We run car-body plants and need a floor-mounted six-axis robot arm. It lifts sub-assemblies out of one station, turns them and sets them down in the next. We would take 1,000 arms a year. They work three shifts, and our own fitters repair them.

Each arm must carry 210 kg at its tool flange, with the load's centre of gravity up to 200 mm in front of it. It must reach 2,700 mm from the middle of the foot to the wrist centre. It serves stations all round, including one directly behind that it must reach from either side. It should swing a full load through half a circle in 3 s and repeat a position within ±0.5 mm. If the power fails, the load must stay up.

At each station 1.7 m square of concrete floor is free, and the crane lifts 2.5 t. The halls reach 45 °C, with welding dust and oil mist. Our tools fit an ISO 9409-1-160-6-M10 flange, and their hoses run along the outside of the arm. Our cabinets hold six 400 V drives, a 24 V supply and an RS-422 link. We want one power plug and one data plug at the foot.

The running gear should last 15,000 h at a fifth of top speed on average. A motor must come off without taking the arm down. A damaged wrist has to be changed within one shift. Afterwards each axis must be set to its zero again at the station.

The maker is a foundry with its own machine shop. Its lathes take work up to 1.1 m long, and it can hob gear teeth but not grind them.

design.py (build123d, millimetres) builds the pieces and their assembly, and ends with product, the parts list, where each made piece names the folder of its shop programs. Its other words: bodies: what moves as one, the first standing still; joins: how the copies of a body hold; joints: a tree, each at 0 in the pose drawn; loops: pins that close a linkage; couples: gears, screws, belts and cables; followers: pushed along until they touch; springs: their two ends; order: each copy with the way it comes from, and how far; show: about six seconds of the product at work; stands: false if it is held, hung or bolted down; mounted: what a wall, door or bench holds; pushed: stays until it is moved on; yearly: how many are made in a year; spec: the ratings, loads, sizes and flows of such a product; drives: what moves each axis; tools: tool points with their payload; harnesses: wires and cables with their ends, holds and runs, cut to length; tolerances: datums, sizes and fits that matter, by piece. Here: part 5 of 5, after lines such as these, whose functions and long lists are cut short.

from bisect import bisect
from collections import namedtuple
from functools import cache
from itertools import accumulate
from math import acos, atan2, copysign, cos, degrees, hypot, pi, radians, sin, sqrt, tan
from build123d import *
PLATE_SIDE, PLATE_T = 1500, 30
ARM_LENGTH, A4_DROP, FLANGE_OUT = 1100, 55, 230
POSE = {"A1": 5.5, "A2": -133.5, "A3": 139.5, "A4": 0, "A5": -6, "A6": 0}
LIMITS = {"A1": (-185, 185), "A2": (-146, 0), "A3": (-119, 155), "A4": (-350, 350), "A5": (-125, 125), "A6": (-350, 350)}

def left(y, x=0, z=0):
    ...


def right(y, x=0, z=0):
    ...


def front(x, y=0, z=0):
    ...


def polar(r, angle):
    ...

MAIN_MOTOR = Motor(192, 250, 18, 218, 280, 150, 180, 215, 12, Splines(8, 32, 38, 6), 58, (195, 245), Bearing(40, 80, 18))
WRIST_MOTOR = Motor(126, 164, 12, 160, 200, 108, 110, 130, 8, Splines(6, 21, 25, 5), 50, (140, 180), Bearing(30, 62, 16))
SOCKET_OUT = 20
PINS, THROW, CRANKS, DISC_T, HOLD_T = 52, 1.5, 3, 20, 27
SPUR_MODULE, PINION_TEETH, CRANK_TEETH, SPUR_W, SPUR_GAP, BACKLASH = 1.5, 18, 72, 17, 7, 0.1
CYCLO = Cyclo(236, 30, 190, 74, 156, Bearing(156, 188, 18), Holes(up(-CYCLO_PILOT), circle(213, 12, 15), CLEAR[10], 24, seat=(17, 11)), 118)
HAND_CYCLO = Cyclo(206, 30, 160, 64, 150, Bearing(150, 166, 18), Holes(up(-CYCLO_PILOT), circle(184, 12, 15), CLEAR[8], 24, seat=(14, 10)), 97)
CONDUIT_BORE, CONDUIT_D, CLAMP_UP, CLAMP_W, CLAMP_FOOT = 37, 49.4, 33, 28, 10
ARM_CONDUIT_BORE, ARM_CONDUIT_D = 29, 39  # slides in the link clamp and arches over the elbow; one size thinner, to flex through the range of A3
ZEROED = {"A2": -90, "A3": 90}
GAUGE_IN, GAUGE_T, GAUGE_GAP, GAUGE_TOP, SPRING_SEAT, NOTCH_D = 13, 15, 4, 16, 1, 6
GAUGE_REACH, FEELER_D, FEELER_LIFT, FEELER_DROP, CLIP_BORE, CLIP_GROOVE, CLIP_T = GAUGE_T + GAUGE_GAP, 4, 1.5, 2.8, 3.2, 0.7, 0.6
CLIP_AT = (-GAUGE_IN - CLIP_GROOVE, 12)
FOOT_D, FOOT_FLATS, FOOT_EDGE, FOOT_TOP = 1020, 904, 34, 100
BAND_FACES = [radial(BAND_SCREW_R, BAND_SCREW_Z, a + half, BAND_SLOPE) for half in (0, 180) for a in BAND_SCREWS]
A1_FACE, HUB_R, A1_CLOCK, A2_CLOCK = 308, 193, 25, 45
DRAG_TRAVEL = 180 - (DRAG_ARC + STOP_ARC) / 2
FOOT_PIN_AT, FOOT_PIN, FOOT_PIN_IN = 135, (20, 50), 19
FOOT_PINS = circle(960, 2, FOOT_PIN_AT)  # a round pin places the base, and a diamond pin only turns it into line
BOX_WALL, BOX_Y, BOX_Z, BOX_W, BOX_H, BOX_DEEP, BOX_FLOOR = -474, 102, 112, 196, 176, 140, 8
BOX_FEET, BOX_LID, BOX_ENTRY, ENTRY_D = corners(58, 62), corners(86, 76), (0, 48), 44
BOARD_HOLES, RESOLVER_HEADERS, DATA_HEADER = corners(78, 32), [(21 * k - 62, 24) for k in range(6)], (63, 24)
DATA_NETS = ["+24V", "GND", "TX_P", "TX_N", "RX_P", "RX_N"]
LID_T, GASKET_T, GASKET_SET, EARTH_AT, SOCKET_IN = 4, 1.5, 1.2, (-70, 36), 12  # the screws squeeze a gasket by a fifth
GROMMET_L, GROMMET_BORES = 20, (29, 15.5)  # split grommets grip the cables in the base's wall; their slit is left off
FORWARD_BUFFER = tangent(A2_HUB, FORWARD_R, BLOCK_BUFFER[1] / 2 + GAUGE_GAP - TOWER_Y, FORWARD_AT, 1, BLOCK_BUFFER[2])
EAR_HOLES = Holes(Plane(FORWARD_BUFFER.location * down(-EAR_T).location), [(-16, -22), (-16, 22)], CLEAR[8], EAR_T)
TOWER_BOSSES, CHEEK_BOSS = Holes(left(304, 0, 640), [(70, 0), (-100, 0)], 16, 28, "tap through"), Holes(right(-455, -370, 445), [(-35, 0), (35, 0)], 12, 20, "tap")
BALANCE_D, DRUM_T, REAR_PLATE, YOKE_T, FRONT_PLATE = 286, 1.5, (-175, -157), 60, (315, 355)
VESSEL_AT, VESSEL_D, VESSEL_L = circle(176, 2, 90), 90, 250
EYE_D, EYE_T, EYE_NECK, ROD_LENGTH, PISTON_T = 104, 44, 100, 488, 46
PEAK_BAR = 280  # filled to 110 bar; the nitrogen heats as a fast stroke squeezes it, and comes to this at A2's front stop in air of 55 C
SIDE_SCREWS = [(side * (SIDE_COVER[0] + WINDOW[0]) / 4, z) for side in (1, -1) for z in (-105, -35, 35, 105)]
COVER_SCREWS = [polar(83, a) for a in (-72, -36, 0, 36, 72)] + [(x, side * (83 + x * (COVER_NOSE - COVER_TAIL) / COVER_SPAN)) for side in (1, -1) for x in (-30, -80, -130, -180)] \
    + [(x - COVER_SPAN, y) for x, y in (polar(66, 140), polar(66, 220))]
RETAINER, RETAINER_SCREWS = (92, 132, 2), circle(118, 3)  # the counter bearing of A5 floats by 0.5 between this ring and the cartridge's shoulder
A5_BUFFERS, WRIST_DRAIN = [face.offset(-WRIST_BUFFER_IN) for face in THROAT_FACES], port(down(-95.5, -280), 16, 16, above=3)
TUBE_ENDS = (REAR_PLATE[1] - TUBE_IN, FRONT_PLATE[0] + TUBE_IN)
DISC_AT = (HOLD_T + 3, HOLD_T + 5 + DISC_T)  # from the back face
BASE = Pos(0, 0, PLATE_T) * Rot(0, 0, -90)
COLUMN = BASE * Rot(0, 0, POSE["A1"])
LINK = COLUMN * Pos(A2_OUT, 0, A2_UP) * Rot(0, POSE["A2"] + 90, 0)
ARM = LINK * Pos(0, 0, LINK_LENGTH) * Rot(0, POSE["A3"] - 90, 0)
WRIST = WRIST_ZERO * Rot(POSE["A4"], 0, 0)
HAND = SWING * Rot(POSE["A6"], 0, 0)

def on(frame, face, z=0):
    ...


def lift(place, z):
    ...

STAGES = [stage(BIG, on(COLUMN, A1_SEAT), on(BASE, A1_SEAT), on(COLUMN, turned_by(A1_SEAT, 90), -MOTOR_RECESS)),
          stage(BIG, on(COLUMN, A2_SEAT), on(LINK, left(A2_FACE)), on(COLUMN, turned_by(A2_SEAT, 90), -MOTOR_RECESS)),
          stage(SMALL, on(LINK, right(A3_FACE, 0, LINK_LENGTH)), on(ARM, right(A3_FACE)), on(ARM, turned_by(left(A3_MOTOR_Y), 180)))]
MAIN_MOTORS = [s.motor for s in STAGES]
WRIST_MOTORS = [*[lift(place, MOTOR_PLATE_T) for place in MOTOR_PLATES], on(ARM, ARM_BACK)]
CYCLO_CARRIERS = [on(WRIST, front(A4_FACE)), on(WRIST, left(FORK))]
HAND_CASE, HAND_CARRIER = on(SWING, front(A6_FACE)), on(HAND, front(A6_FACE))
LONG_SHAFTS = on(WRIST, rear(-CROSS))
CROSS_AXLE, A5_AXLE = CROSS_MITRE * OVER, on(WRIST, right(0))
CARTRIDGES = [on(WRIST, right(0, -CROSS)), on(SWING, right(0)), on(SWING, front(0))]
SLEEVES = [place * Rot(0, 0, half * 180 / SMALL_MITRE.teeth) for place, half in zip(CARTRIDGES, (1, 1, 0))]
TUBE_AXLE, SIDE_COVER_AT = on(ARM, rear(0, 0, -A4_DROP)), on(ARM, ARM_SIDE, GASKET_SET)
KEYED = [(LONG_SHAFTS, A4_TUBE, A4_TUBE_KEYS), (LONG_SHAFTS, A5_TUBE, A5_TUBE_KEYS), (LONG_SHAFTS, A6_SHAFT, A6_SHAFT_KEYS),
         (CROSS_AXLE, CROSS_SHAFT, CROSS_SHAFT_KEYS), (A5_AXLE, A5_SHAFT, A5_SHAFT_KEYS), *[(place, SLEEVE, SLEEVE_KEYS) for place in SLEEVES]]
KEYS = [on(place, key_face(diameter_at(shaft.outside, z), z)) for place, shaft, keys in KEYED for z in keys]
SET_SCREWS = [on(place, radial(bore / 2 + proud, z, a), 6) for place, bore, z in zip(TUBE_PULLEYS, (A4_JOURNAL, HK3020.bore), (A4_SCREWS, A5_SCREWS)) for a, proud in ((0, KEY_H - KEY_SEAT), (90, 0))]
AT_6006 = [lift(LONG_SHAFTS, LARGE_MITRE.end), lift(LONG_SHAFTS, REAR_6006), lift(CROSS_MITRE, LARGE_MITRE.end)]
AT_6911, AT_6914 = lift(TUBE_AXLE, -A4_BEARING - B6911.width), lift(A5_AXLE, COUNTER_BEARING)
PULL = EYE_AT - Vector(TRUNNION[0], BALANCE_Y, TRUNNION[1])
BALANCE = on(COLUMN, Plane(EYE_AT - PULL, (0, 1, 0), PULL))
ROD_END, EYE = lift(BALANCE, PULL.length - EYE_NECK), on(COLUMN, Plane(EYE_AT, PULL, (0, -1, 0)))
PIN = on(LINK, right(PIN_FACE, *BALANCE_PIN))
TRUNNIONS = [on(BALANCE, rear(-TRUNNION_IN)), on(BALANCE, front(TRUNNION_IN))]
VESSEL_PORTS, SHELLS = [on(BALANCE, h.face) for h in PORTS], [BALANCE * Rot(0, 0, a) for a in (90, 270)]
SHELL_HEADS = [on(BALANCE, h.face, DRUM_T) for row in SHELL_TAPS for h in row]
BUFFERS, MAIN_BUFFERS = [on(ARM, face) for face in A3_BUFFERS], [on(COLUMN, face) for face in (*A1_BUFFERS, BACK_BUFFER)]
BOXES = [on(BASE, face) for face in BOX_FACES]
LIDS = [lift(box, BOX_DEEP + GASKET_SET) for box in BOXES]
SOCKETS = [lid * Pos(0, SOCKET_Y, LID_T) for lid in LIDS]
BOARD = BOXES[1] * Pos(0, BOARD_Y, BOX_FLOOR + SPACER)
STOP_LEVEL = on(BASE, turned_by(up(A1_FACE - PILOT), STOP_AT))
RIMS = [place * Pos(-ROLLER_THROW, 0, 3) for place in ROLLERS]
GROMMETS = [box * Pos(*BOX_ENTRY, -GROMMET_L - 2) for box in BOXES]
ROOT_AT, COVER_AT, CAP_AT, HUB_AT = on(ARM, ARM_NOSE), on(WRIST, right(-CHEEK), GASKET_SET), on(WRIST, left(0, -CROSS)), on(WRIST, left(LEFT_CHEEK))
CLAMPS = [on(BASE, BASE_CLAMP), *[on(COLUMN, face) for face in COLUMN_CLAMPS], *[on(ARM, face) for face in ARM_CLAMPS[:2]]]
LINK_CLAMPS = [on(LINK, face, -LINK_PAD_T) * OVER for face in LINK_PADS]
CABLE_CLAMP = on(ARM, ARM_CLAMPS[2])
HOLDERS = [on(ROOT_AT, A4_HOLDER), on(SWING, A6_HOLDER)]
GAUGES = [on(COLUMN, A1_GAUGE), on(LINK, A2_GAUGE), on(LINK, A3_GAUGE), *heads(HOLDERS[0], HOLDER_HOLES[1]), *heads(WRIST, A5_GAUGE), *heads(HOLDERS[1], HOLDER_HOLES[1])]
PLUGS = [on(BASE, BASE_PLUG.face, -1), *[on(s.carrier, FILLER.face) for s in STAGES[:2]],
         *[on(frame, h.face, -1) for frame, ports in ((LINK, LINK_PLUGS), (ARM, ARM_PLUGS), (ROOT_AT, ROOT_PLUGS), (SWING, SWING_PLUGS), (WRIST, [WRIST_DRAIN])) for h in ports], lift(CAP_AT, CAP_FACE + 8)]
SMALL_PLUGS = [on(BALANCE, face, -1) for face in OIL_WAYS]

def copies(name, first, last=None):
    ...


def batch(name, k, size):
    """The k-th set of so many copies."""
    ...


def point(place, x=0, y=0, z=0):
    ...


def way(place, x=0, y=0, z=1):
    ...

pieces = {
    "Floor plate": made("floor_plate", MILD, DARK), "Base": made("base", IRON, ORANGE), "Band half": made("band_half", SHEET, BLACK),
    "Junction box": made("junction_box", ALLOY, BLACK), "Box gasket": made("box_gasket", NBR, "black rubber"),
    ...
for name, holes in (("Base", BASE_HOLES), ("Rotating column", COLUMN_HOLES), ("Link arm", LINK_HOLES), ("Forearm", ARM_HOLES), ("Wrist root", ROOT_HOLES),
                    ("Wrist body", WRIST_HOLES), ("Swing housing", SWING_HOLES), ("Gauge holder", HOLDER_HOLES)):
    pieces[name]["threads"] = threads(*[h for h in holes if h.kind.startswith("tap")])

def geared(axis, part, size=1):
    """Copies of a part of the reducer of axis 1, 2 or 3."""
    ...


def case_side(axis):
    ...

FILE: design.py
def carrier_side(axis):
    return geared(axis, "carrier") + geared(axis, "bearing cone", 2)


def whole_reducer(axis):
    return case_side(axis) + carrier_side(axis) + geared(axis, "crankshaft", CRANKS) + geared(axis, "rear disc") + geared(axis, "front disc")


def motor_frame(kind, k):
    return [f"{kind} motor {part}-{k}" for part in ("housing", "end shield", "stator", "brake", "resolver")] + batch(f"{kind} motor bearing", k, 2)


def rings(size, k):
    return [f"Bearing {size} outer-{k}", f"Bearing {size} inner-{k}"]


def sleeve_parts(k):
    return [*[f"{name}-{k}" for name in ("Mitre gear sleeve", "Sleeve mitre gear", "Sleeve mitre shim", "Bearing 6907 inner")], *copies("Key", 8 + 2 * k, 9 + 2 * k)]


def cartridge_parts(k):
    return [f"{name}-{k}" for name in ("Bearing cartridge", "Bearing 6907 outer", "Sleeve shim", "Sleeve circlip", "Cartridge needle bearing")]


def gauge_parts(*axes):
    return [f"{name}-{k}" for k in axes for name in ("Gauge cartridge", "Feeler spring")]


A1_RING, A2_RING, A3_RING = copies("Carrier bolt", 1, 18), copies("Carrier bolt", 19, 36), copies("Carrier bolt", 37, 51)
FEELERS = [*copies("Feeler", 1, 3), "Long feeler-1", *copies("Feeler", 4, 5)]
bodies = {
    "base": ["Floor plate-1", "Base-1"],
    "trailing stop": ["Trailing stop-1"],
    "column": ["Rotating column-1", *carrier_side(1), *carrier_side(2), *A1_RING, *A2_RING, *motor_frame("Main", 1), *motor_frame("Main", 2),
               *copies("Main motor screw", 1, 8), *copies("Motor O-ring", 1, 2), *copies("Oil plug", 2, 3), *copies("Main buffer", 1, 3), "Block buffer-1", *copies("Buffer screw", 1, 2),
               *copies("Tower screw", 1, 2), *gauge_parts(1), *copies("Trunnion block", 1, 2), *copies("Trunnion bush", 1, 2),
               *copies("Block bolt", 1, 4), *copies("Block dowel", 1, 2), *copies("Conduit clamp", 2, 3), *copies("Clamp screw", 3, 6)],
    "link arm": ["Link arm-1", *case_side(2), *batch("Main case bolt", 2, 24), *carrier_side(3), *A3_RING, *copies("Oil plug", 4, 5), *gauge_parts(2, 3), "Eye bearing inner-1",
                 "Eye spacer-1", "Eye pin-1", "Eye pin screw-1", "Reducing clamp-1", "Link clamp-1", *copies("Link clamp screw", 1, 4)],
    "forearm": ["Forearm-1", *case_side(3), *copies("Elbow case bolt", 1, 24), "Pinion seal-1", *motor_frame("Main", 3), *copies("Main motor screw", 9, 12),
                *copies("Stop buffer", 1, 2), *gauge_parts(4), "Gauge holder-1", *copies("Holder screw", 1, 2), *copies("Holder dowel", 1, 2), *copies("Oil plug", 6, 9),
                "Side gasket-1", "Side cover-1", *copies("Side cover screw", 1, len(SIDE_SCREWS)), *copies("Bearing 3008 outer", 1, 2), *copies("Plate circlip", 1, 2),
                "A4 motor plate-1", "A5 motor plate-1", *copies("Plate washer", 1, 8), *copies("Plate screw", 1, 8), *[c for k in (1, 2, 3) for c in motor_frame("Wrist", k)],
                *copies("Wrist motor screw", 1, 12), *copies("Rear belt", 1, 2), "Bearing 6911 outer-1", "Wrist root-1", "Root seal-1", *copies("Root bolt", 1, 12),
                "A4 reducer case-1", "A4 reducer bearing-1", *copies("Wrist case bolt", 1, 12), *copies("Arm clamp", 1, 2), "Cable clamp-1", *copies("Clamp screw", 7, 12)],
    "wrist": ["Wrist body-1", "A4 reducer carrier-1", "A5 reducer carrier-1", "A4 reducer discs-1", "A5 reducer discs-1", *copies("A4 carrier bolt", 1, 12),
              *copies("A5 carrier bolt", 1, 12), "Input bush-1", *copies("Bearing 6006 outer", 1, 3), *cartridge_parts(1), *copies("Cartridge screw", 1, 6),
              "Cartridge seal-1", "A5 shaft seal-1", "Cap circlip-1", "Bearing retainer-1", *copies("Retainer screw", 1, len(RETAINER_SCREWS)),
              "Bearing 6914 outer-1", "Cross shaft cap-1", "Hub cover-1", *copies("Cap screw", 1, 6), "Cover gasket-1",
              "Belt cover-1", *copies("Cover screw", 1, len(COVER_SCREWS)), *copies("Wrist belt", 1, 2), *copies("Wrist buffer", 1, 2), *gauge_parts(5), *copies("Oil plug", 12, 13),
              *copies("Tension roller hub", 1, 2), "Roller spacer-1", "Roller screw-1", "Long roller screw-1"],
    "swing housing": ["Swing housing-1", "A5 reducer case-1", "A5 reducer bearing-1", *copies("Wrist case bolt", 13, 24), *cartridge_parts(2), *cartridge_parts(3),
                      *copies("Cartridge screw", 7, 18), "Cartridge seal-2", "Bearing 6914 inner-1", "A6 reducer case-1", "A6 reducer bearing-1",
                      *copies("A6 case bolt", 1, 12), *gauge_parts(6), "Gauge holder-2", *copies("Holder screw", 3, 4), *copies("Holder dowel", 3, 4), *copies("Oil plug", 10, 11)],
    "flange": ["Tool flange-1", "A6 reducer carrier-1", "A6 reducer discs-1", *copies("Flange screw", 1, 12)],
    "balance cylinder": ["Balance yoke-1", "Balance front plate-1", "Balance rear plate-1", "Cylinder tube-1", "Tube seal-1", "Rod gland-1", "Gland O-ring-1", "Rod seal-1", "Rod wiper-1",
                         *copies("Front drum", 1, 2), *copies("Drum screw", 1, 8), "Rear drum-1", *copies("Tie rod", 1, 4), *copies("Tie nut", 1, 12), "Breather-1",
                         *copies("Accumulator", 1, 2), *copies("Accumulator seal", 1, 2), "Cushion ring-1", "Band clamp-1", "Filling valve-1", "Valve seal-1", "Pressure gauge-1", "Gauge seal-1",
                         *copies("Trunnion pin", 1, 2), *copies("Small plug", 1, 2)],
    "balance rod": ["Piston rod-1", "Piston-1", "Piston O-ring-1", "Piston seal-1", "Guide strip-1", "Rod eye-1", "Eye bearing outer-1"],
    "A4 rotor": ["Wrist motor rotor-1", "A4 motor pulley-1", "Bearing 3008 inner-1", "Pulley circlip-1"],
    "A4 tube": ["A4 drive tube-1", "A4 pulley-1", *copies("Set screw", 1, 2), "A4 reducer input-1", "Bearing 6911 inner-1", "Tube needle bearing-1", *copies("Key", 1, 2)],
    "A5 rotor": ["Wrist motor rotor-2", "A5 motor pulley-1", "Bearing 3008 inner-2", "Pulley circlip-2"],
    "A5 tube": ["A5 drive tube-1", *copies("Steady bearing", 1, 2), "A6 shaft seal-1", "A5 pulley-1", *copies("Set screw", 3, 4), "Large mitre gear-1", "Large mitre shim-1", "Large mitre shim-3",
                *copies("Bearing 6006 inner", 1, 2), "Bearing 6202 outer-1", "Gear circlip-1", *copies("Key", 3, 4)],
    "A5 cross shaft": ["Cross shaft-1", "Large mitre gear-2", "Large mitre shim-2", "Large mitre shim-4", "Cross shaft circlip-1", "Shaft pulley-1", "Bearing 6006 inner-3", *copies("Key", 6, 7)],
    "A5 input": ["A5 input shaft-1", "Shaft pulley-2", "A5 reducer input-1", *copies("Key", 8, 9)],
    "A6 rotor": ["Wrist motor hollow rotor-1", "A6 drive shaft-1", "Small mitre gear-1", "Small mitre shim-1", "Bearing 6202 inner-1", "Support ring-1", "Key-5"],
    "A6 cross sleeve": [*sleeve_parts(1), "Sleeve pulley-1", "Needle bearing-1", "Sleeve seal-1"],
    "A6 swing sleeve": [*sleeve_parts(2), "Sleeve pulley-2", "Needle bearing-2", "Sleeve seal-2"],
    "A6 input": [*sleeve_parts(3), "A6 reducer input-1"],
    **{f"A{k} feeler": [name, *batch("Feeler clip", k, 2)] for k, name in enumerate(FEELERS, 1)},
}


# ---------------------------------------------------------------- joints and gearing
def hinge(name, parent, place, moves=None, **more):
    return {"name": name, "type": "hinge", "on": parent, "moves": moves or name, "at": point(place), "axis": way(place), **more}


def robot_axis(name, parent, moves, place):
    return hinge(name, parent, place, moves, range=[limit - POSE[name] for limit in LIMITS[name]])


PISTON_AT = PULL.length - EYE_NECK - ROD_LENGTH
joints = [
    robot_axis("A1", "base", "column", lift(BASE, A1_FACE)), robot_axis("A2", "column", "link arm", on(LINK, left(0))),
    robot_axis("A3", "link arm", "forearm", on(ARM, left(0))), robot_axis("A4", "forearm", "wrist", CYCLO_CARRIERS[0]),
    robot_axis("A5", "wrist", "swing housing", on(WRIST, left(0))), robot_axis("A6", "swing housing", "flange", HAND_CARRIER),
    hinge("trailing stop", "base", STOP_LEVEL, range=[-DRAG_TRAVEL, DRAG_TRAVEL]),
    hinge("balance cylinder", "column", on(BALANCE, front(0))),
    {"name": "balance rod", "type": "slide", "on": "balance cylinder", "moves": "balance rod", "at": point(BALANCE), "axis": way(BALANCE),
     "range": [TUBE_ENDS[0] + PISTON_T - PISTON_AT, TUBE_ENDS[1] - PISTON_AT]},
    hinge("A4 tube", "forearm", AT_6911), hinge("A4 rotor", "forearm", WRIST_MOTORS[0]),
    hinge("A5 input", "wrist", A5_AXLE), hinge("A5 cross shaft", "wrist", CROSS_AXLE), hinge("A5 tube", "wrist", AT_6006[0]), hinge("A5 rotor", "forearm", WRIST_MOTORS[1]),
    hinge("A6 input", "swing housing", SLEEVES[2]), hinge("A6 swing sleeve", "swing housing", SLEEVES[1]), hinge("A6 cross sleeve", "wrist", SLEEVES[0]),
    hinge("A6 rotor", "wrist", WRIST_MOTORS[2]),  # its motor stands on the forearm; its turn is counted from the wrist, where its gear meshes
]
couples = [
    {"follows": "A4 tube", "drive": "A4", "ratio": CYCLO.ratio, "between": ["A4 reducer input-1", "A4 reducer discs-1"], "unit": True},
    {"follows": "A4 rotor", "drive": "A4 tube", "between": ["A4 motor pulley-1", "A4 pulley-1"], "belt": "Rear belt-1"},
    {"follows": "A5 input", "drive": "A5", "ratio": -CYCLO.ratio - 1, "between": ["A5 reducer input-1", "A5 reducer case-1"], "unit": True},
    {"follows": "A5 cross shaft", "drive": "A5 input", "between": ["Shaft pulley-1", "Shaft pulley-2"], "belt": "Wrist belt-1"},
    {"follows": "A5 tube", "drive": "A5 cross shaft", "ratio": 1, "between": ["Large mitre gear-1", "Large mitre gear-2"]},
    {"follows": "A5 rotor", "drive": "A5 tube", "between": ["A5 motor pulley-1", "A5 pulley-1"], "belt": "Rear belt-2"},  # the turn of A4 adds to the tube's
    {"follows": "A6 input", "drive": "A6", "ratio": -HAND_CYCLO.ratio, "between": ["A6 reducer input-1", "A6 reducer discs-1"], "unit": True},
    {"follows": "A6 swing sleeve", "drive": "A6 input", "ratio": -1, "between": ["Sleeve mitre gear-2", "Sleeve mitre gear-3"]},
    {"follows": "A6 cross sleeve", "drive": "A6 swing sleeve", "between": ["Sleeve pulley-1", "Sleeve pulley-2"], "belt": "Wrist belt-2"},
    {"follows": "A6 rotor", "drive": "A6 cross sleeve", "ratio": -1, "between": ["Small mitre gear-1", "Sleeve mitre gear-1"]},
]
for k, (s, carried_by, motor_on, sense) in enumerate(zip(STAGES, ("column", "column", "link arm"), ("column", "column", "forearm"), (1, -1, 1)), 1):
    cranks = geared(k, "crankshaft", CRANKS)
    bodies[f"A{k} rotor"] = [f"Main motor rotor-{k}", f"Input pinion-{k}", f"Pinion screw-{k}"]
    for n, (crank, place) in enumerate(zip(cranks, s.cranks), 1):
        bodies[f"A{k} crank {n}"] = [crank]
        joints.append(hinge(f"A{k} crank {n}", carried_by, place))
    for part, z, side in zip(("rear disc", "front disc"), DISC_AT, (1, -1)):
        bodies[f"A{k} {part}"] = geared(k, part)
        joints.append(hinge(f"A{k} {part}", f"A{k} crank 1", s.cranks[0] * Pos(side * THROW, 0, z)))
        couples.append({"follows": f"A{k} {part}", "drive": f"A{k}", "ratio": sense * PINS, "between": geared(k, part) + geared(k, "case"), "unit": True})
    couples += [{"follows": f"A{k} crank {n}", "drive": f"A{k} rear disc", "ratio": -1, "between": [crank, *geared(k, "rear disc")], "unit": True} for n, crank in enumerate(cranks, 1)]
    joints.append(hinge(f"A{k} rotor", motor_on, s.carrier))
    couples.append({"follows": f"A{k} rotor", "drive": f"A{k} crank 1", "ratio": -CRANK_TEETH / PINION_TEETH - (carried_by != motor_on) / PINS,
                    "between": [f"Input pinion-{k}", cranks[0]]})
for k, (place, shaft, wheel) in enumerate(zip(RIMS, ("A5 input", "A6 cross sleeve"), ("Shaft pulley-2", "Sleeve pulley-1")), 1):
    bodies[f"roller {k}"] = [f"Tension roller-{k}"]
    joints.append(hinge(f"roller {k}", "wrist", place))
    couples.append({"follows": f"roller {k}", "drive": shaft, "between": [f"Tension roller-{k}", wheel], "belt": f"Wrist belt-{k}", "crossed": True})
springs = []
for k, (place, link) in enumerate(zip(GAUGES, ("column", "link arm", "link arm", "forearm", "wrist", "swing housing")), 1):
    joints.append({"name": f"A{k} feeler", "type": "slide", "on": link, "moves": f"A{k} feeler", "at": point(place), "axis": way(place, z=-1),
                   "range": [0, FEELER_LIFT + FEELER_DROP], "after": {f"A{k}": ZEROED.get(f"A{k}", 0) - POSE[f"A{k}"]}})
    springs.append({"copy": f"Feeler spring-{k}", "from": [link, point(place, z=SPRING_SEAT)], "to": [f"A{k} feeler", point(place, z=CLIP_AT[1] + CLIP_GROOVE - CLIP_T)]})

# Rated: the motors' standing torque (27 and 11 N m; 80 and 35 at peak) x ratio x 0.84 in the main axes and 0.73 in the wrist; the peaks are those that the reducers bear.
# It is what an axis holds without end. A move lasts a few seconds; at top speed without end the motors would give 58% and 66% of it.
# At rest the counterbalance adds up to 6900 N m at A2 (176 bar on 2100 mm2, 186 mm from the axis); it is no drive, and A2's rating leaves it out
drives = [
    {"joint": "A1", "by": ["Main motor stator-1", "Main motor rotor-1"], "rated": 4700, "peak": 14000, "speed": 86, "brake": True},
    {"joint": "A2", "by": ["Main motor stator-2", "Main motor rotor-2"], "rated": 4700, "peak": 14000, "speed": 84, "brake": True},
    {"joint": "A3", "by": ["Main motor stator-3", "Main motor rotor-3"], "rated": 4700, "peak": 12000, "speed": 84, "brake": True},
    {"joint": "A4", "by": ["Wrist motor stator-1", "Wrist motor rotor-1"], "rated": 1300, "peak": 3200, "speed": 100, "brake": True},
    {"joint": "A5", "by": ["Wrist motor stator-2", "Wrist motor rotor-2"], "rated": 1300, "peak": 3200, "speed": 110, "brake": True, "with": "A4"},
    {"joint": "A6", "by": ["Wrist motor stator-3", "Wrist motor hollow rotor-1"], "rated": 770, "peak": 1950, "speed": 184, "brake": True, "with": "A4"},  # and with A5
]

KEY_SHAFTS = [shaft for shaft, (*_, keys) in zip(("A4 drive tube-1", "A5 drive tube-1", "A6 drive shaft-1", "Cross shaft-1", "A5 input shaft-1", *copies("Mitre gear sleeve", 1, 3)), KEYED) for _ in keys]
BEARING_SEATS = [  # size, copy, shaft, housing
    (6202, 1, "A6 drive shaft-1", "Large mitre gear-1"), (6914, 1, "Bearing cartridge-2", "Wrist body-1"),
    (6006, 1, "A5 drive tube-1", "Input bush-1"), (6006, 2, "A5 drive tube-1", "Input bush-1"), (6006, 3, "Cross shaft-1", "Cross shaft cap-1"),
    *[(6907, k, f"Mitre gear sleeve-{k}", f"Bearing cartridge-{k}") for k in (1, 2, 3)],
    *[(3008, k, f"A{k + 3} motor pulley-1", f"A{k + 3} motor plate-1") for k in (1, 2)]]
# Keys, dowels and shaft seals are drawn at the size of their seats; their grip lies in their tolerances (P9, m6, oversize)
pressed = [
    *[pair for size, k, shaft, housing in BEARING_SEATS for pair in zip(rings(size, k), (housing, shaft))], ("Bearing 6911 inner-1", "A4 pulley-1"),
    *zip(copies("Key", 1, len(KEY_SHAFTS)), KEY_SHAFTS), *zip(copies("Sleeve mitre gear", 1, 3), copies("Mitre gear sleeve", 1, 3)),
    *zip(copies("Shaft pulley", 1, 2), ("Cross shaft-1", "A5 input shaft-1")), *zip(copies("Cartridge needle bearing", 1, 3), copies("Bearing cartridge", 1, 3)),
    *[pair for k in (1, 2) for pair in ((f"Sleeve pulley-{k}", f"Mitre gear sleeve-{k}"), (f"Trunnion pin-{k}", "Balance yoke-1"), (f"Needle bearing-{k}", f"Mitre gear sleeve-{k}"),
                                        (f"Steady bearing-{k}", "A5 drive tube-1"), (f"Cartridge seal-{k}", f"Bearing cartridge-{k}"),
                                        (f"Holder dowel-{k}", "Wrist root-1"), (f"Holder dowel-{k + 2}", "Swing housing-1"),
                                        (f"Trunnion bush-{k}", f"Trunnion block-{k}"),
                                        (f"Sleeve seal-{k}", f"Mitre gear sleeve-{k}"), (f"Block dowel-{k}", "Rotating column-1"))],
    ("Locating pin-1", "Floor plate-1"), ("Diamond pin-1", "Floor plate-1"),
    ("Tube needle bearing-1", "A4 drive tube-1"), ("Large mitre gear-1", "A5 drive tube-1"), ("A6 shaft seal-1", "A5 drive tube-1"), ("A5 shaft seal-1", "Input bush-1"),
    ("Large mitre gear-2", "Cross shaft-1"), ("Small mitre gear-1", "A6 drive shaft-1"), ("A5 input shaft-1", "A5 reducer input-1"), ("A4 drive tube-1", "A4 reducer input-1"),
    ("Mitre gear sleeve-3", "A6 reducer input-1"), ("Pinion seal-1", "Forearm-1"), ("Root seal-1", "Wrist root-1"), ("Rod gland-1", "Balance front plate-1"),
    ("Eye bearing outer-1", "Rod eye-1"), ("Eye bearing inner-1", "Eye pin-1"), ("Cushion ring-1", "Cylinder tube-1"), ("Power grommet-1", "Base-1"), ("Data grommet-1", "Base-1"),
]


# ---------------------------------------------------------------- order of assembly
def put(names, place=None, travel=0):
    """One step: the copies come from the +z side of a place, or from its -z side if the travel is negative."""
    step = {"put": [names] if isinstance(names, str) else names}
    return {**step, "from": way(place, z=copysign(1, travel)), "travel": abs(travel)} if place else step


def stretched(name):
    return {"put": [name], "in_place": "opened"}  # a closed rubber ring, stretched or folded into its groove


def sprung_in(name):
    return {"put": [name], "in_place": "opened"}  # a circlip, with pliers


def one_by_one(name, first, places, travel):
    return [put(f"{name}-{k}", place, travel) for k, place in enumerate(places, first)]


def group(name, place, travel, *steps):
    return [{"group": name, "steps": list(steps)}, put("@" + name, place, travel)]


def key(k):
    return put(f"Key-{k}", KEYS[k - 1], 6)


def gauge(k):
    place = GAUGES[k - 1]
    lower, upper = ({"put": [name], "from": way(place, -1, 0, 0), "travel": 8} for name in batch("Feeler clip", k, 2))
    return group(f"gauge {k}", place, 42, put(f"Gauge cartridge-{k}"), put(f"Feeler spring-{k}", place, 20), *group(f"feeler {k}", place, 60, put(FEELERS[k - 1]), upper), lower)


def holder(k):
    return [put(batch("Holder dowel", k, 2), HOLDERS[k - 1], 20), put(f"Gauge holder-{k}", HOLDERS[k - 1], 20), put(batch("Holder screw", k, 2), HOLDERS[k - 1], 30)]


def plugs(first, last):
    return one_by_one("Oil plug", first, PLUGS[first - 1:last], 20)


def clamp_on(k):
    return [put(f"Conduit clamp-{k}" if k < 4 else f"Arm clamp-{k - 3}", CLAMPS[k - 1], 20), put(batch("Clamp screw", k, 2), CLAMPS[k - 1], 30)]


def main_motor(k):
    s = STAGES[k - 1]
    seal = [put(f"Motor O-ring-{k}", s.motor, 700)] if k < 3 else []
    return [*seal, *group(f"A{k} motor", s.motor, 780, put([*motor_frame("Main", k), f"Main motor rotor-{k}"]), put(f"Input pinion-{k}", s.pinion, 70), put(f"Pinion screw-{k}", s.pinion, 90)),
            put(batch("Main motor screw", k, 4), s.motor, 680)]


def cartridge(k):
    """The sleeve enters its seal nose first, from the dry side. Its gear is shrunk on warm, as are the pulleys later, so that the balls bear no pressing force."""
    place, belted = CARTRIDGES[k - 1], k < 3
    sleeve = group(f"sleeve {k}", place, 120, put(f"Mitre gear sleeve-{k}"), put(f"Needle bearing-{k}", place, 30)) if belted else [put(f"Mitre gear sleeve-{k}", place, 120)]
    return [*group(f"cartridge {k}", place, 220, put(f"Bearing cartridge-{k}"), *[put(f"Cartridge seal-{k}", place, 40)] * belted, put(f"Cartridge needle bearing-{k}", place, 30),
                   *sleeve, put(rings(6907, k), place, -40), put(f"Sleeve shim-{k}", place, -30), sprung_in(f"Sleeve circlip-{k}"),
                   put(f"Sleeve mitre shim-{k}", place, -30), key(8 + 2 * k), put(f"Sleeve mitre gear-{k}", place, -30), key(9 + 2 * k)), put(batch("Cartridge screw", k, 6), place, 90)]


def belt_on(name):
    return {"put": [name], "in_place": "wound"}  # an endless belt, slipped on slack by hand


def rear_drive(k):
    """The belt of A4 or A5 is hung on its tube's pulley and held open through the window; the plate comes in at the inner end of its slots, and is slid outward until the belt is taut."""
    bearing = [put(rings(6911, 1), BACK, -20)] * (k == 1)
    return [*group(f"A{k + 3} pulley", BACK, 120, put(f"A{k + 3} pulley-1"), *bearing, *one_by_one("Set screw", 2 * k - 1, SET_SCREWS[2 * k - 2:2 * k], 12)), belt_on(f"Rear belt-{k}"),
            *group(f"A{k + 3} plate", BACK, 90, put(f"A{k + 3} motor plate-1"), put(rings(3008, k), BACK, 70), sprung_in(f"Plate circlip-{k}"),
                   put(f"A{k + 3} motor pulley-1", BACK, -70), sprung_in(f"Pulley circlip-{k}")),
            put(batch("Plate washer", k, 4), BACK, 20), put(batch("Plate screw", k, 4), BACK, 50),
            put([*motor_frame("Wrist", k), f"Wrist motor rotor-{k}"], BACK, 60), put(batch("Wrist motor screw", k, 4), BACK, 230)]


def roller(k, screw_name):
    return [put([f"Tension roller hub-{k}", f"Tension roller-{k}"], A5_AXLE, 110), put(screw_name, A5_AXLE, 110)]


def box_lid(k, name):
    return [put(f"Box gasket-{k}", LIDS[k - 1], 20),
            *group(f"{name} lid".lower(), LIDS[k - 1], 40, put(f"{name} lid-1"), put(f"{name} socket-1", LIDS[k - 1], 30), put(copies(f"{name} socket screw", 1, 4), LIDS[k - 1], 40)),
            put(batch("Lid screw", k, 4), LIDS[k - 1], 30)]


SHOULDER, ELBOW, A5_SIDE, BACK = STAGES[1].case, STAGES[2].case, CYCLO_CARRIERS[1], LONG_SHAFTS
swing_steps = group(
    "swing housing", CYCLO_CARRIERS[0], 260, put("Swing housing-1"),
    put(["A5 reducer case-1", "A5 reducer bearing-1", "A5 reducer discs-1", "A5 reducer carrier-1", "A5 reducer input-1"], A5_SIDE, 80),
    put(batch("Wrist case bolt", 2, 12), A5_SIDE, 60), *cartridge(3),
    put([f"A6 reducer {part}-1" for part in ("case", "bearing", "discs", "carrier", "input")], HAND_CASE, 60), put(copies("A6 case bolt", 1, 12), HAND_CASE, 50),
    put("Tool flange-1", HAND_CASE, 20), put(copies("Flange screw", 1, 12), HAND_CASE, 60), *holder(2), *gauge(6), *plugs(10, 11))
wrist_steps = group(
    "wrist", BACK, -1000, put("Wrist body-1"), *one_by_one("Wrist buffer", 1, [on(WRIST, face) for face in A5_BUFFERS], 20),
    # a fitting sleeve covers the key seats and shoulders that a seal has to pass
    *group("drive shafts", BACK, 170, put("Input bush-1"), put(rings(6006, 1), BACK, -20), put(rings(6006, 2), BACK, 30),
           *group("A5 tube", BACK, 120, put("A5 drive tube-1"), put("Steady bearing-1", BACK, -190), put("Steady bearing-2", BACK, 190), put("A6 shaft seal-1", BACK, -10), put("Large mitre shim-3", BACK, -110)),
           put("A5 shaft seal-1", BACK, 980), put("A6 drive shaft-1", BACK, 1150), put("Support ring-1", BACK, -40), put("Large mitre shim-1", BACK, -80), key(3),
           put("Large mitre gear-1", BACK, -80), put(rings(6202, 1), BACK, -40), sprung_in("Gear circlip-1"), put("Small mitre shim-1", BACK, -30), key(5), put("Small mitre gear-1", BACK, -30)),
    # the tube stands on the press's anvil, and a sleeve through the carrier's bore pushes on the reducer's input alone
    *group("A4 drive", BACK, 1000, put("A4 drive tube-1"), key(1), key(2), put("Tube needle bearing-1", BACK, 50),
           put([f"A4 reducer {part}-1" for part in ("input", "case", "bearing", "discs", "carrier")], BACK, -100)),
    put(copies("A4 carrier bolt", 1, 12), BACK, 110), key(4),
    *cartridge(1),
    *group("cross shaft", A5_SIDE, 340, put("Cross shaft-1"), key(6), put("Large mitre gear-2", A5_SIDE, 70), put("Large mitre shim-2", A5_SIDE, 30), put(rings(6006, 3), A5_SIDE, 30),
           put("Large mitre shim-4", A5_SIDE, 10), sprung_in("Cross shaft circlip-1"), put("Cross shaft cap-1", A5_SIDE, 40), sprung_in("Cap circlip-1")),  # that has hung on the gear's hub
    put(copies("Cap screw", 1, 6), A5_SIDE, 30),
    # hub cover and counter bearing bring the swing housing into line before its bolts go in
    *swing_steps, put("Hub cover-1", A5_SIDE, 50), *group("A5 input shaft", A5_AXLE, 220, put("A5 input shaft-1"), key(8)), *cartridge(2), put(rings(6914, 1), A5_AXLE, 80),
    put(copies("A5 carrier bolt", 1, 12), A5_SIDE, 70), put("Bearing retainer-1", A5_AXLE, 70), put(copies("Retainer screw", 1, len(RETAINER_SCREWS)), A5_AXLE, 30), put(copies("Sleeve seal", 1, 2), A5_AXLE, 40),
    put(copies("Sleeve pulley", 1, 2), A5_AXLE, 60), belt_on("Wrist belt-2"), *roller(2, "Roller screw-1"), key(7), key(9),
    put(copies("Shaft pulley", 1, 2), A5_AXLE, 30), belt_on("Wrist belt-1"), put("Roller spacer-1", A5_AXLE, 110), *roller(1, "Long roller screw-1"),
    put("Cover gasket-1", A5_AXLE, 60), put("Belt cover-1", A5_AXLE, 60), put(copies("Cover screw", 1, len(COVER_SCREWS)), A5_AXLE, 80), *gauge(5), *plugs(12, 13))
balance_steps = group(
    "counterbalance", on(COLUMN, right(0)), 0, put("Balance front plate-1"), *one_by_one("Small plug", 1, SMALL_PLUGS, 20),
    *group("gland", BALANCE, -70, put("Rod gland-1"), stretched("Gland O-ring-1"), stretched("Rod seal-1"), stretched("Rod wiper-1")),
    *group("piston", BALANCE, -200, put("Piston rod-1"), stretched("Piston O-ring-1"), put("Piston-1", BALANCE, -50), stretched("Piston seal-1"), {"put": ["Guide strip-1"], "in_place": "wound"}),
    put("Tube seal-1", BALANCE, -420), put("Cylinder tube-1", BALANCE, -420), put("Cushion ring-1", BALANCE, -310), put(copies("Tie rod", 1, 4), BALANCE, -50), put(batch("Tie nut", 1, 4), BALANCE, -240),
    *group("yoke", BALANCE, -230, put("Balance yoke-1"), *one_by_one("Trunnion pin", 1, TRUNNIONS, 60)), put(batch("Tie nut", 2, 4), BALANCE, -170),
    put("Rear drum-1", BALANCE, -180), put("Balance rear plate-1", BALANCE, -40), put(batch("Tie nut", 3, 4), BALANCE, -20), put("Breather-1", BALANCE, -20),
    put(copies("Accumulator seal", 1, 2), BALANCE, -20), *[{"put": [f"Accumulator-{k}"], "path": [way(BALANCE, z=-14), way(BALANCE, 0, 2 * y, 0)]} for k, (_, y) in enumerate(VESSEL_AT, 1)],
    {"put": ["Band clamp-1"], "in_place": "opened"}, *[{"put": [f"Front drum-{k}"], "from": way(place, 1, 0, 0), "travel": 160} for k, place in enumerate(SHELLS, 1)],
    *one_by_one("Drum screw", 1, SHELL_HEADS, 20), put(["Valve seal-1", "Gauge seal-1"], BALANCE, 20),
    put(["Filling valve-1", "Pressure gauge-1"], BALANCE, 20), put("Rod eye-1", BALANCE, 40), put(["Eye bearing outer-1", "Eye bearing inner-1"], EYE, 40), put("Eye spacer-1", EYE, -30),
    *[step for k in (1, 2) for step in group(f"trunnion block {k}", TRUNNIONS[k - 1], 50, put(f"Trunnion block-{k}"), put(f"Trunnion bush-{k}", TRUNNIONS[k - 1], -50))])
balance_steps[1] = {"put": ["@counterbalance"], "path": [way(COLUMN, 0, 0, 14), way(COLUMN, -900, 0, 0)]}
order = [
    put("Floor plate-1"), put(copies("Anchor stud", 1, 8), BASE, 60), put(copies("Anchor washer", 1, 8), BASE, 60), put(copies("Anchor nut", 1, 8), BASE, 60),
    put(["Locating pin-1", "Diamond pin-1"], BASE, 30), put("Base-1", BASE, 60), put(copies("Foot washer", 1, 8), BASE, 90), put(copies("Foot bolt", 1, 8), BASE, 140),
    {"put": ["Oil plug-1"], "path": [way(PLUGS[0], z=60), way(BASE, z=300)]},
    *clamp_on(1), put(whole_reducer(1), BASE, 100), put(batch("Main case bolt", 1, 24), BASE, 130), *plugs(2, 2), put("Trailing stop-1", BASE, 30),

    *group("column", BASE, 150, put("Rotating column-1"), *clamp_on(2), *clamp_on(3), *one_by_one("Main buffer", 1, MAIN_BUFFERS, 22),
           put("Block buffer-1", on(COLUMN, FORWARD_BUFFER), 20), put(copies("Buffer screw", 1, 2), on(COLUMN, EAR_HOLES.face), 80),
           put(copies("Tower screw", 1, 2), on(COLUMN, TOWER_BOSSES.face), 30), *gauge(1)),
    {"put": A1_RING, "path": [way(COLUMN, z=560), way(COLUMN, -80, 0, 0), way(COLUMN, z=200)]}, *main_motor(1), put(copies("Block dowel", 1, 2), BASE, 30),
    *group("link arm", SHOULDER, -200, put("Link arm-1"), put(whole_reducer(2), SHOULDER, 100), put(batch("Main case bolt", 2, 24), SHOULDER, 130), *plugs(3, 5), *gauge(2), *gauge(3),
           {"put": ["Reducing clamp-1"], "path": [way(LINK, 0, 40, 0), way(LINK, 0, 0, -400)]}, put(copies("Link clamp screw", 1, 2), LINK_CLAMPS[0], -40),
           {"put": ["Link clamp-1"], "path": [way(LINK, 0, 30, 0), way(LINK, 0, 0, 50), way(LINK, 0, 20, 0), way(LINK, 0, 0, 110), way(LINK, 0, -200, 0)]}, put(copies("Link clamp screw", 3, 4), LINK_CLAMPS[1], -40)),
    put(A2_RING, SHOULDER, 320), *main_motor(2),
    *group("forearm", ELBOW, -150, put("Forearm-1"), put("Pinion seal-1", ELBOW, -170), put(whole_reducer(3), ELBOW, 150), put(copies("Elbow case bolt", 1, 24), ELBOW, 70),
           *one_by_one("Stop buffer", 1, BUFFERS, 20), *plugs(6, 7), *clamp_on(4), *clamp_on(5),
           put("Cable clamp-1", CABLE_CLAMP, 20), put(batch("Clamp screw", 6, 2), CABLE_CLAMP, 30)),
    put(A3_RING, ELBOW, 200), *main_motor(3),
    put("Wrist root-1", ROOT_AT, 20), put(copies("Root bolt", 1, 12), ROOT_AT, 160), put("Root seal-1", ROOT_AT, 70), *plugs(8, 9), *wrist_steps,
    *[{"put": [f"Wrist case bolt-{k}"], "path": [way(ROOT_AT, z=58), way(ROOT_AT, x, y, 0)]} for k, (x, y) in enumerate(CYCLO.bolts.at, 1)],
    *holder(1), *gauge(4), *rear_drive(1), *rear_drive(2),
    put("Side gasket-1", SIDE_COVER_AT, 20), put("Side cover-1", SIDE_COVER_AT, 20), put(copies("Side cover screw", 1, len(SIDE_SCREWS)), SIDE_COVER_AT, 30),
    put([*motor_frame("Wrist", 3), "Wrist motor hollow rotor-1"], BACK, 50), put(batch("Wrist motor screw", 3, 4), BACK, 230),
    *balance_steps, {"put": copies("Block bolt", 1, 4), "path": [way(COLUMN, z=240), way(COLUMN, -900, 0, 0)]},
    put("Eye pin-1", PIN, 110), put("Eye pin screw-1", PIN, 130),
    put(["Power grommet-1", "Data grommet-1"], BOXES[0], 30), put(copies("Junction box", 1, 2), BOXES[0], 30), put(copies("Box screw", 1, 8), BOXES[0], 170), put("Earth screw-1", BOXES[0], 150),
    put(copies("Board spacer", 1, 4), BOARD, 150), put("Converter board-1", BOARD, 140), put(copies("Board screw", 1, 4), BOARD, 140),
    *box_lid(1, "Power"), *box_lid(2, "Data"),
    {"put": ["Band half-2"], "turn": {"at": point(BASE), "axis": way(BASE), "angle": 180}, "from": way(BASE, 1, 0, 0), "travel": 500},
    {"put": ["Band half-1"], "from": way(BASE, 1, 0, 0), "travel": 500},
    *one_by_one("Band screw", 1, [on(BASE, face) for face in BAND_FACES], 20),
]


# ---------------------------------------------------------------- wiring
def resolver_nets(k):
    return ["EXC_P", "EXC_N", f"SIN{k}_P", f"SIN{k}_N", f"COS{k}_P", f"COS{k}_N", f"TEMP{k}", "GND", "SCREEN"]


def held(by, place):
    return {"by": by, "at": point(place, z=CLAMP_UP), "along": way(place, 0, 1, 0)}


def breakout(place, at, along):
    return {"at": point(place, *at), "along": way(place, *along)}


def conduit(*via, bore=CONDUIT_BORE):
    return {"via": list(via), "cover": f"conduit {bore}"}


def sleeved(*via):
    return {"via": list(via), "cover": "sleeve"}


def led(place, *points):
    return [point(place, *p) for p in points]


def cores(nets, colours, amps):
    return [[net, str(pin), str(pin), colour, load] for pin, (net, colour, load) in enumerate(zip(nets, colours, amps), 1)]


PAIRS = ["white", "brown", "green", "yellow", "grey", "pink", "blue", "red"]
ends, cables = {}, []
for k, (place, m) in enumerate([(p, MAIN_MOTOR) for p in MAIN_MOTORS] + [(p, WRIST_MOTOR) for p in WRIST_MOTORS], 1):
    kind, copy, mm2, d, amps = ("Main", k, 4, 12, 16) if m is MAIN_MOTOR else ("Wrist", k - 3, 0.75, 7.6, 6.5)
    ends[f"X30 A{k}"] = {"on": "Power socket-1", "by": "ferrule", "at": point(SOCKETS[0], 14 * k - 49, 0, -SOCKET_IN), "out": way(SOCKETS[0], z=-1), "row": way(SOCKETS[0], 0, 1, 0), "pitch": 4}
    ends[f"RDC A{k}"] = {"board": "Converter board-1", "ref": f"J{k}", "keyed": "numbered sleeves"}
    for name, part, plug, z in zip(("motor", "resolver"), ("housing", "end shield"), ("M23 6", "M17 9"), m.sockets):
        ends[f"{name} A{k}"] = {"on": f"{kind} motor {part}-{copy}", "by": plug, "at": point(place, m.side / 2 + SOCKET_OUT, 0, z), "out": way(place, 1, 0, 0), "keyed": "length of its branch"}
    cables += [{"kind": f"6x{mm2} screened robot cable 600 V", "d": d, "from": f"X30 A{k}", "to": f"motor A{k}",
                "cores": cores([f"U{k}", f"V{k}", f"W{k}", "PE", f"BRAKE{k}", "BRAKE_0V"], ["brown", "black", "grey", "green-yellow", "red 0.5 mm2", "blue 0.5 mm2"], [amps] * 3 + [0, 1, 1])},
               {"kind": "8x0.14 screened robot cable, twisted pairs", "d": 5.2, "from": f"RDC A{k}", "to": f"resolver A{k}", "cores": cores(resolver_nets(k), [*PAIRS, "screen"], [0.05] * 8 + [0])}]

# Supply, all from the cabinet. Power socket: each motor's three phases (400 V, 1.7 N m/A; 16 A and 6.5 A, 47 A and 21 A at peak) from its own drive, and its 24 V, 1 A brake.
# The cores are sized for the standing current, which only the axes that hold weight draw for long, never all six at once.
# Data socket: 24 V, 0.3 A for the converter board, which makes 3.3 V, excites the resolvers (7 V, 8 kHz, ratio 0.5) and reads them and the winding sensors; and the RS-422 link.
# The base has its own earth lead; column and forearm are earthed through their motors.
# Main switch, fuses and emergency stop are in the cabinet. The stop cuts the drives and the 24 V of the brakes, which then close by their springs.
harnesses = [
    {"name": "Robot cable set", "after": "Board screw-1", "ends": ends, "cables": cables,
     "holds": {"motor box": {"by": "Power grommet-1", **breakout(GROMMETS[0], (0, 0, GROMMET_L / 2), (0, 0, 1))},
               "data box": breakout(BOXES[1], (*BOX_ENTRY, 40), (0, 0, 1)), "data entry": {"by": "Data grommet-1", **breakout(GROMMETS[1], (0, 0, GROMMET_L / 2), (0, 0, 1))},
               "base fork": breakout(BASE, (*polar(345, 226), 67), (*polar(1, 316), 0)), "base": held("Conduit clamp-1", CLAMPS[0]),
               "under deck": held("Conduit clamp-2", CLAMPS[1]), "tower foot": breakout(COLUMN, (-235, 200, 450), (0.7, 0.6, 0.35)),
               "deck": held("Conduit clamp-3", CLAMPS[2]), "link foot": held("Reducing clamp-1", LINK_CLAMPS[0]),
               "elbow": held("Arm clamp-1", CLAMPS[3]), "arm top": held("Arm clamp-2", CLAMPS[4]),
               "arm fork": breakout(ARM, (-20, 150, 165), (-1, 0.1, 0)), "arm rear": held("Cable clamp-1", CABLE_CLAMP)},
     "runs": [*[[f"X30 A{k}", 200, "motor box"] for k in range(1, 7)],
              *[[f"RDC A{k}", 165, point(BOARD, 0.6 * x, y + 10, 85), "data box"] for k, (x, y) in enumerate(RESOLVER_HEADERS, 1)],
              sleeved("motor box", 285, "base fork"), sleeved("data box", 52, "data entry"),
              sleeved("data entry", 498, *led(BASE, (-400, 102, 64), (-285, 0, 64), (-275, -150, 64)), "base fork"), sleeved("base fork", 73, "base"),
              conduit("base", 1900, *led(BASE, *[(*polar(r, a), z) for r, a, z in ((355, 270, 62), (360, 310, 62), (360, 355, 70), (335, 378, 200), (320, 356, 345), (316, 310, 365), (310, 275, 365))]), "under deck"),
              conduit("under deck", 545, *led(COLUMN, (*polar(290, 200), 366), (*polar(290, 168), 395)), "tower foot"),
              ["tower foot", 260, *led(COLUMN, (-130, 270, 480)), "motor A1"], ["tower foot", 295, *led(COLUMN, (-125, 255, 540)), "resolver A1"],
              ["tower foot", 555, *led(COLUMN, (-60, 270, 470), (100, 240, 510)), "motor A2"], ["tower foot", 560, *led(COLUMN, (-60, 290, 480), (110, 262, 530)), "resolver A2"],
              conduit("tower foot", 870, *led(COLUMN, (-60, 240, 440), (100, 235, 440), (215, 160, 440), (252, 34, 440), (250, -80, 438)), "deck"),
              conduit("deck", 1000, *led(COLUMN, (200, -330, 470), (300, -395, 575), (350, -343, 725), (330, -315, 821)), "link foot"),
              conduit("link foot", 1690, point(LINK_CLAMPS[1], z=CLAMP_UP), *led(ARM, (60, -352, -20), (130, -420, 50), (230, -390, 100), (265, -280, 100)), "elbow", bore=ARM_CONDUIT_BORE),
              conduit("elbow", 363, *led(ARM, (268, 20, 125)), "arm top", bore=ARM_CONDUIT_BORE), conduit("arm top", 166, "arm fork", bore=ARM_CONDUIT_BORE),
              ["arm fork", 380, *led(ARM, (-200, 230, 130)), "motor A3"], ["arm fork", 375, *led(ARM, (-180, 270, 120)), "resolver A3"], sleeved("arm fork", 190, "arm rear"),
              *[["arm rear", length, f"{name} A{k}"] for k, *lengths in ((4, 455, 480), (5, 240, 275), (6, 310, 330)) for name, length in zip(("motor", "resolver"), lengths)]]},
    {"name": "Data lead", "after": "Board screw-1",
     "ends": {"RDC": {"board": "Converter board-1", "ref": "J7"},
              "X31": {"on": "Data socket-1", "by": "solder", "at": point(SOCKETS[1], z=-SOCKET_IN), "out": way(SOCKETS[1], z=-1), "row": way(SOCKETS[1], 1, 0, 0), "pitch": 2.5}},
     "runs": [{"via": ["RDC", 160, "X31"], "cover": "twisted"}],
     "wires": [[net, f"RDC.{pin}", f"X31.{pin}", f"AWG24 {colour}", 0.3 if pin < 3 else 0.03] for pin, (net, colour) in enumerate(zip(DATA_NETS, ["red", "blue", *PAIRS]), 1)]},
    {"name": "Earth lead", "after": "Board screw-1",
     "ends": {"frame": {"on": "Earth screw-1", "by": "ring M6", "at": point(BOXES[0], *EARTH_AT, BOX_FLOOR), "out": way(BOXES[0], 0, -1, 0), "row": way(BOXES[0])},
              "X30": {"on": "Power socket-1", "by": "ferrule", "at": point(SOCKETS[0], -50, 0, -SOCKET_IN), "out": way(SOCKETS[0], z=-1)}},
     "runs": [["frame", 170, "X30"]], "wires": [["PE", "frame.1", "X30.1", "4 mm2 green-yellow"]]},
]


product = {
    "name": "Six-axis industrial robot arm, 210 kg",
    "yearly": 1000,
    "pieces": pieces,
    "bodies": bodies,
    # Every thread gets locking compound. The boxes on the base, and the caps, cartridges and reducers of the wrist's oil-filled gear rooms,
    # are bedded in liquid sealant. Neither is drawn or listed
    "joins": [[a, b, "press"] for a, b in pressed] + [["Band clamp-1", "Accumulator-1", "clamp"], ["Band clamp-1", "Accumulator-2", "clamp"]],
    "joints": joints,
    "couples": couples,
    "loops": [{"between": ["balance rod", "link arm"], "at": point(EYE), "axis": way(EYE)}],
    "followers": [{"joint": "trailing stop", "between": ["Trailing stop-1", *copies("Main buffer", 1, 2)], "pushed": True}],
    "springs": springs,
    "drives": drives,
    "tools": [{"on": "Tool flange-1", "at": point(HAND, FLANGE_OUT), "payload_kg": 210}],
    "harnesses": harnesses,
    "order": order,
    "tolerances": {
        **{name: {"datums": [[0, FOOT_FLATS / 2 - 26, seat], [*FOOT_PINS[0], z]], "features": [{"at": [*at, z], "size": "H7", "position": 0.2} for at in FOOT_PINS]}
           for name, seat, z in (("Floor plate", PLATE_T, PLATE_T - FOOT_PIN_IN / 2), ("Base", 0, FOOT_EDGE / 2))},
        "together": [["Gauge holder", "Wrist root"], ["Gauge holder", "Swing housing"]]},
    "stands": False,
    "mounted": ["Floor plate-1", *copies("Anchor stud", 1, 8)],  # resin anchors: only what stands above the floor is drawn
    "spec": {"grams": 1267000 + 528000,  # robot and floor plate
             "mates": [["Tool flange-1", "PCD 160"]],
             "loads": [{"on": "Tool flange-1", "newtons": 2060, "way": [0, 0, -1], "at": point(HAND, FLANGE_OUT)}, {"in": "Cylinder tube-1", "bar": PEAK_BAR}],
             "flows": [{"of": "oil", "bar": PEAK_BAR, "in": point(BALANCE, *at, FRONT_PLATE[0] + 14), "out": point(BALANCE, 25, 0, FRONT_PLATE[0] - 20), "bore": 6} for at in VESSEL_AT]},
    "show": [
        {"move": {"A1": -50, "A2": 65, "A3": -45, "A5": 70}, "seconds": 1.3},
        {"move": {"A1": -50, "A2": 85, "A3": -50, "A5": 55, "A6": 60}, "seconds": 0.7},
        {"move": {"A1": 15, "A2": 45, "A3": -70, "A4": 90, "A5": 50, "A6": 180}, "seconds": 1.3},
        {"move": {"A1": 80, "A2": 85, "A3": -60, "A4": 0, "A5": 65, "A6": 90}, "seconds": 1.3},
        {"move": {"A1": 0, "A2": 0, "A3": 0, "A4": 0, "A5": 0, "A6": 0}, "seconds": 1.6},
    ],
}
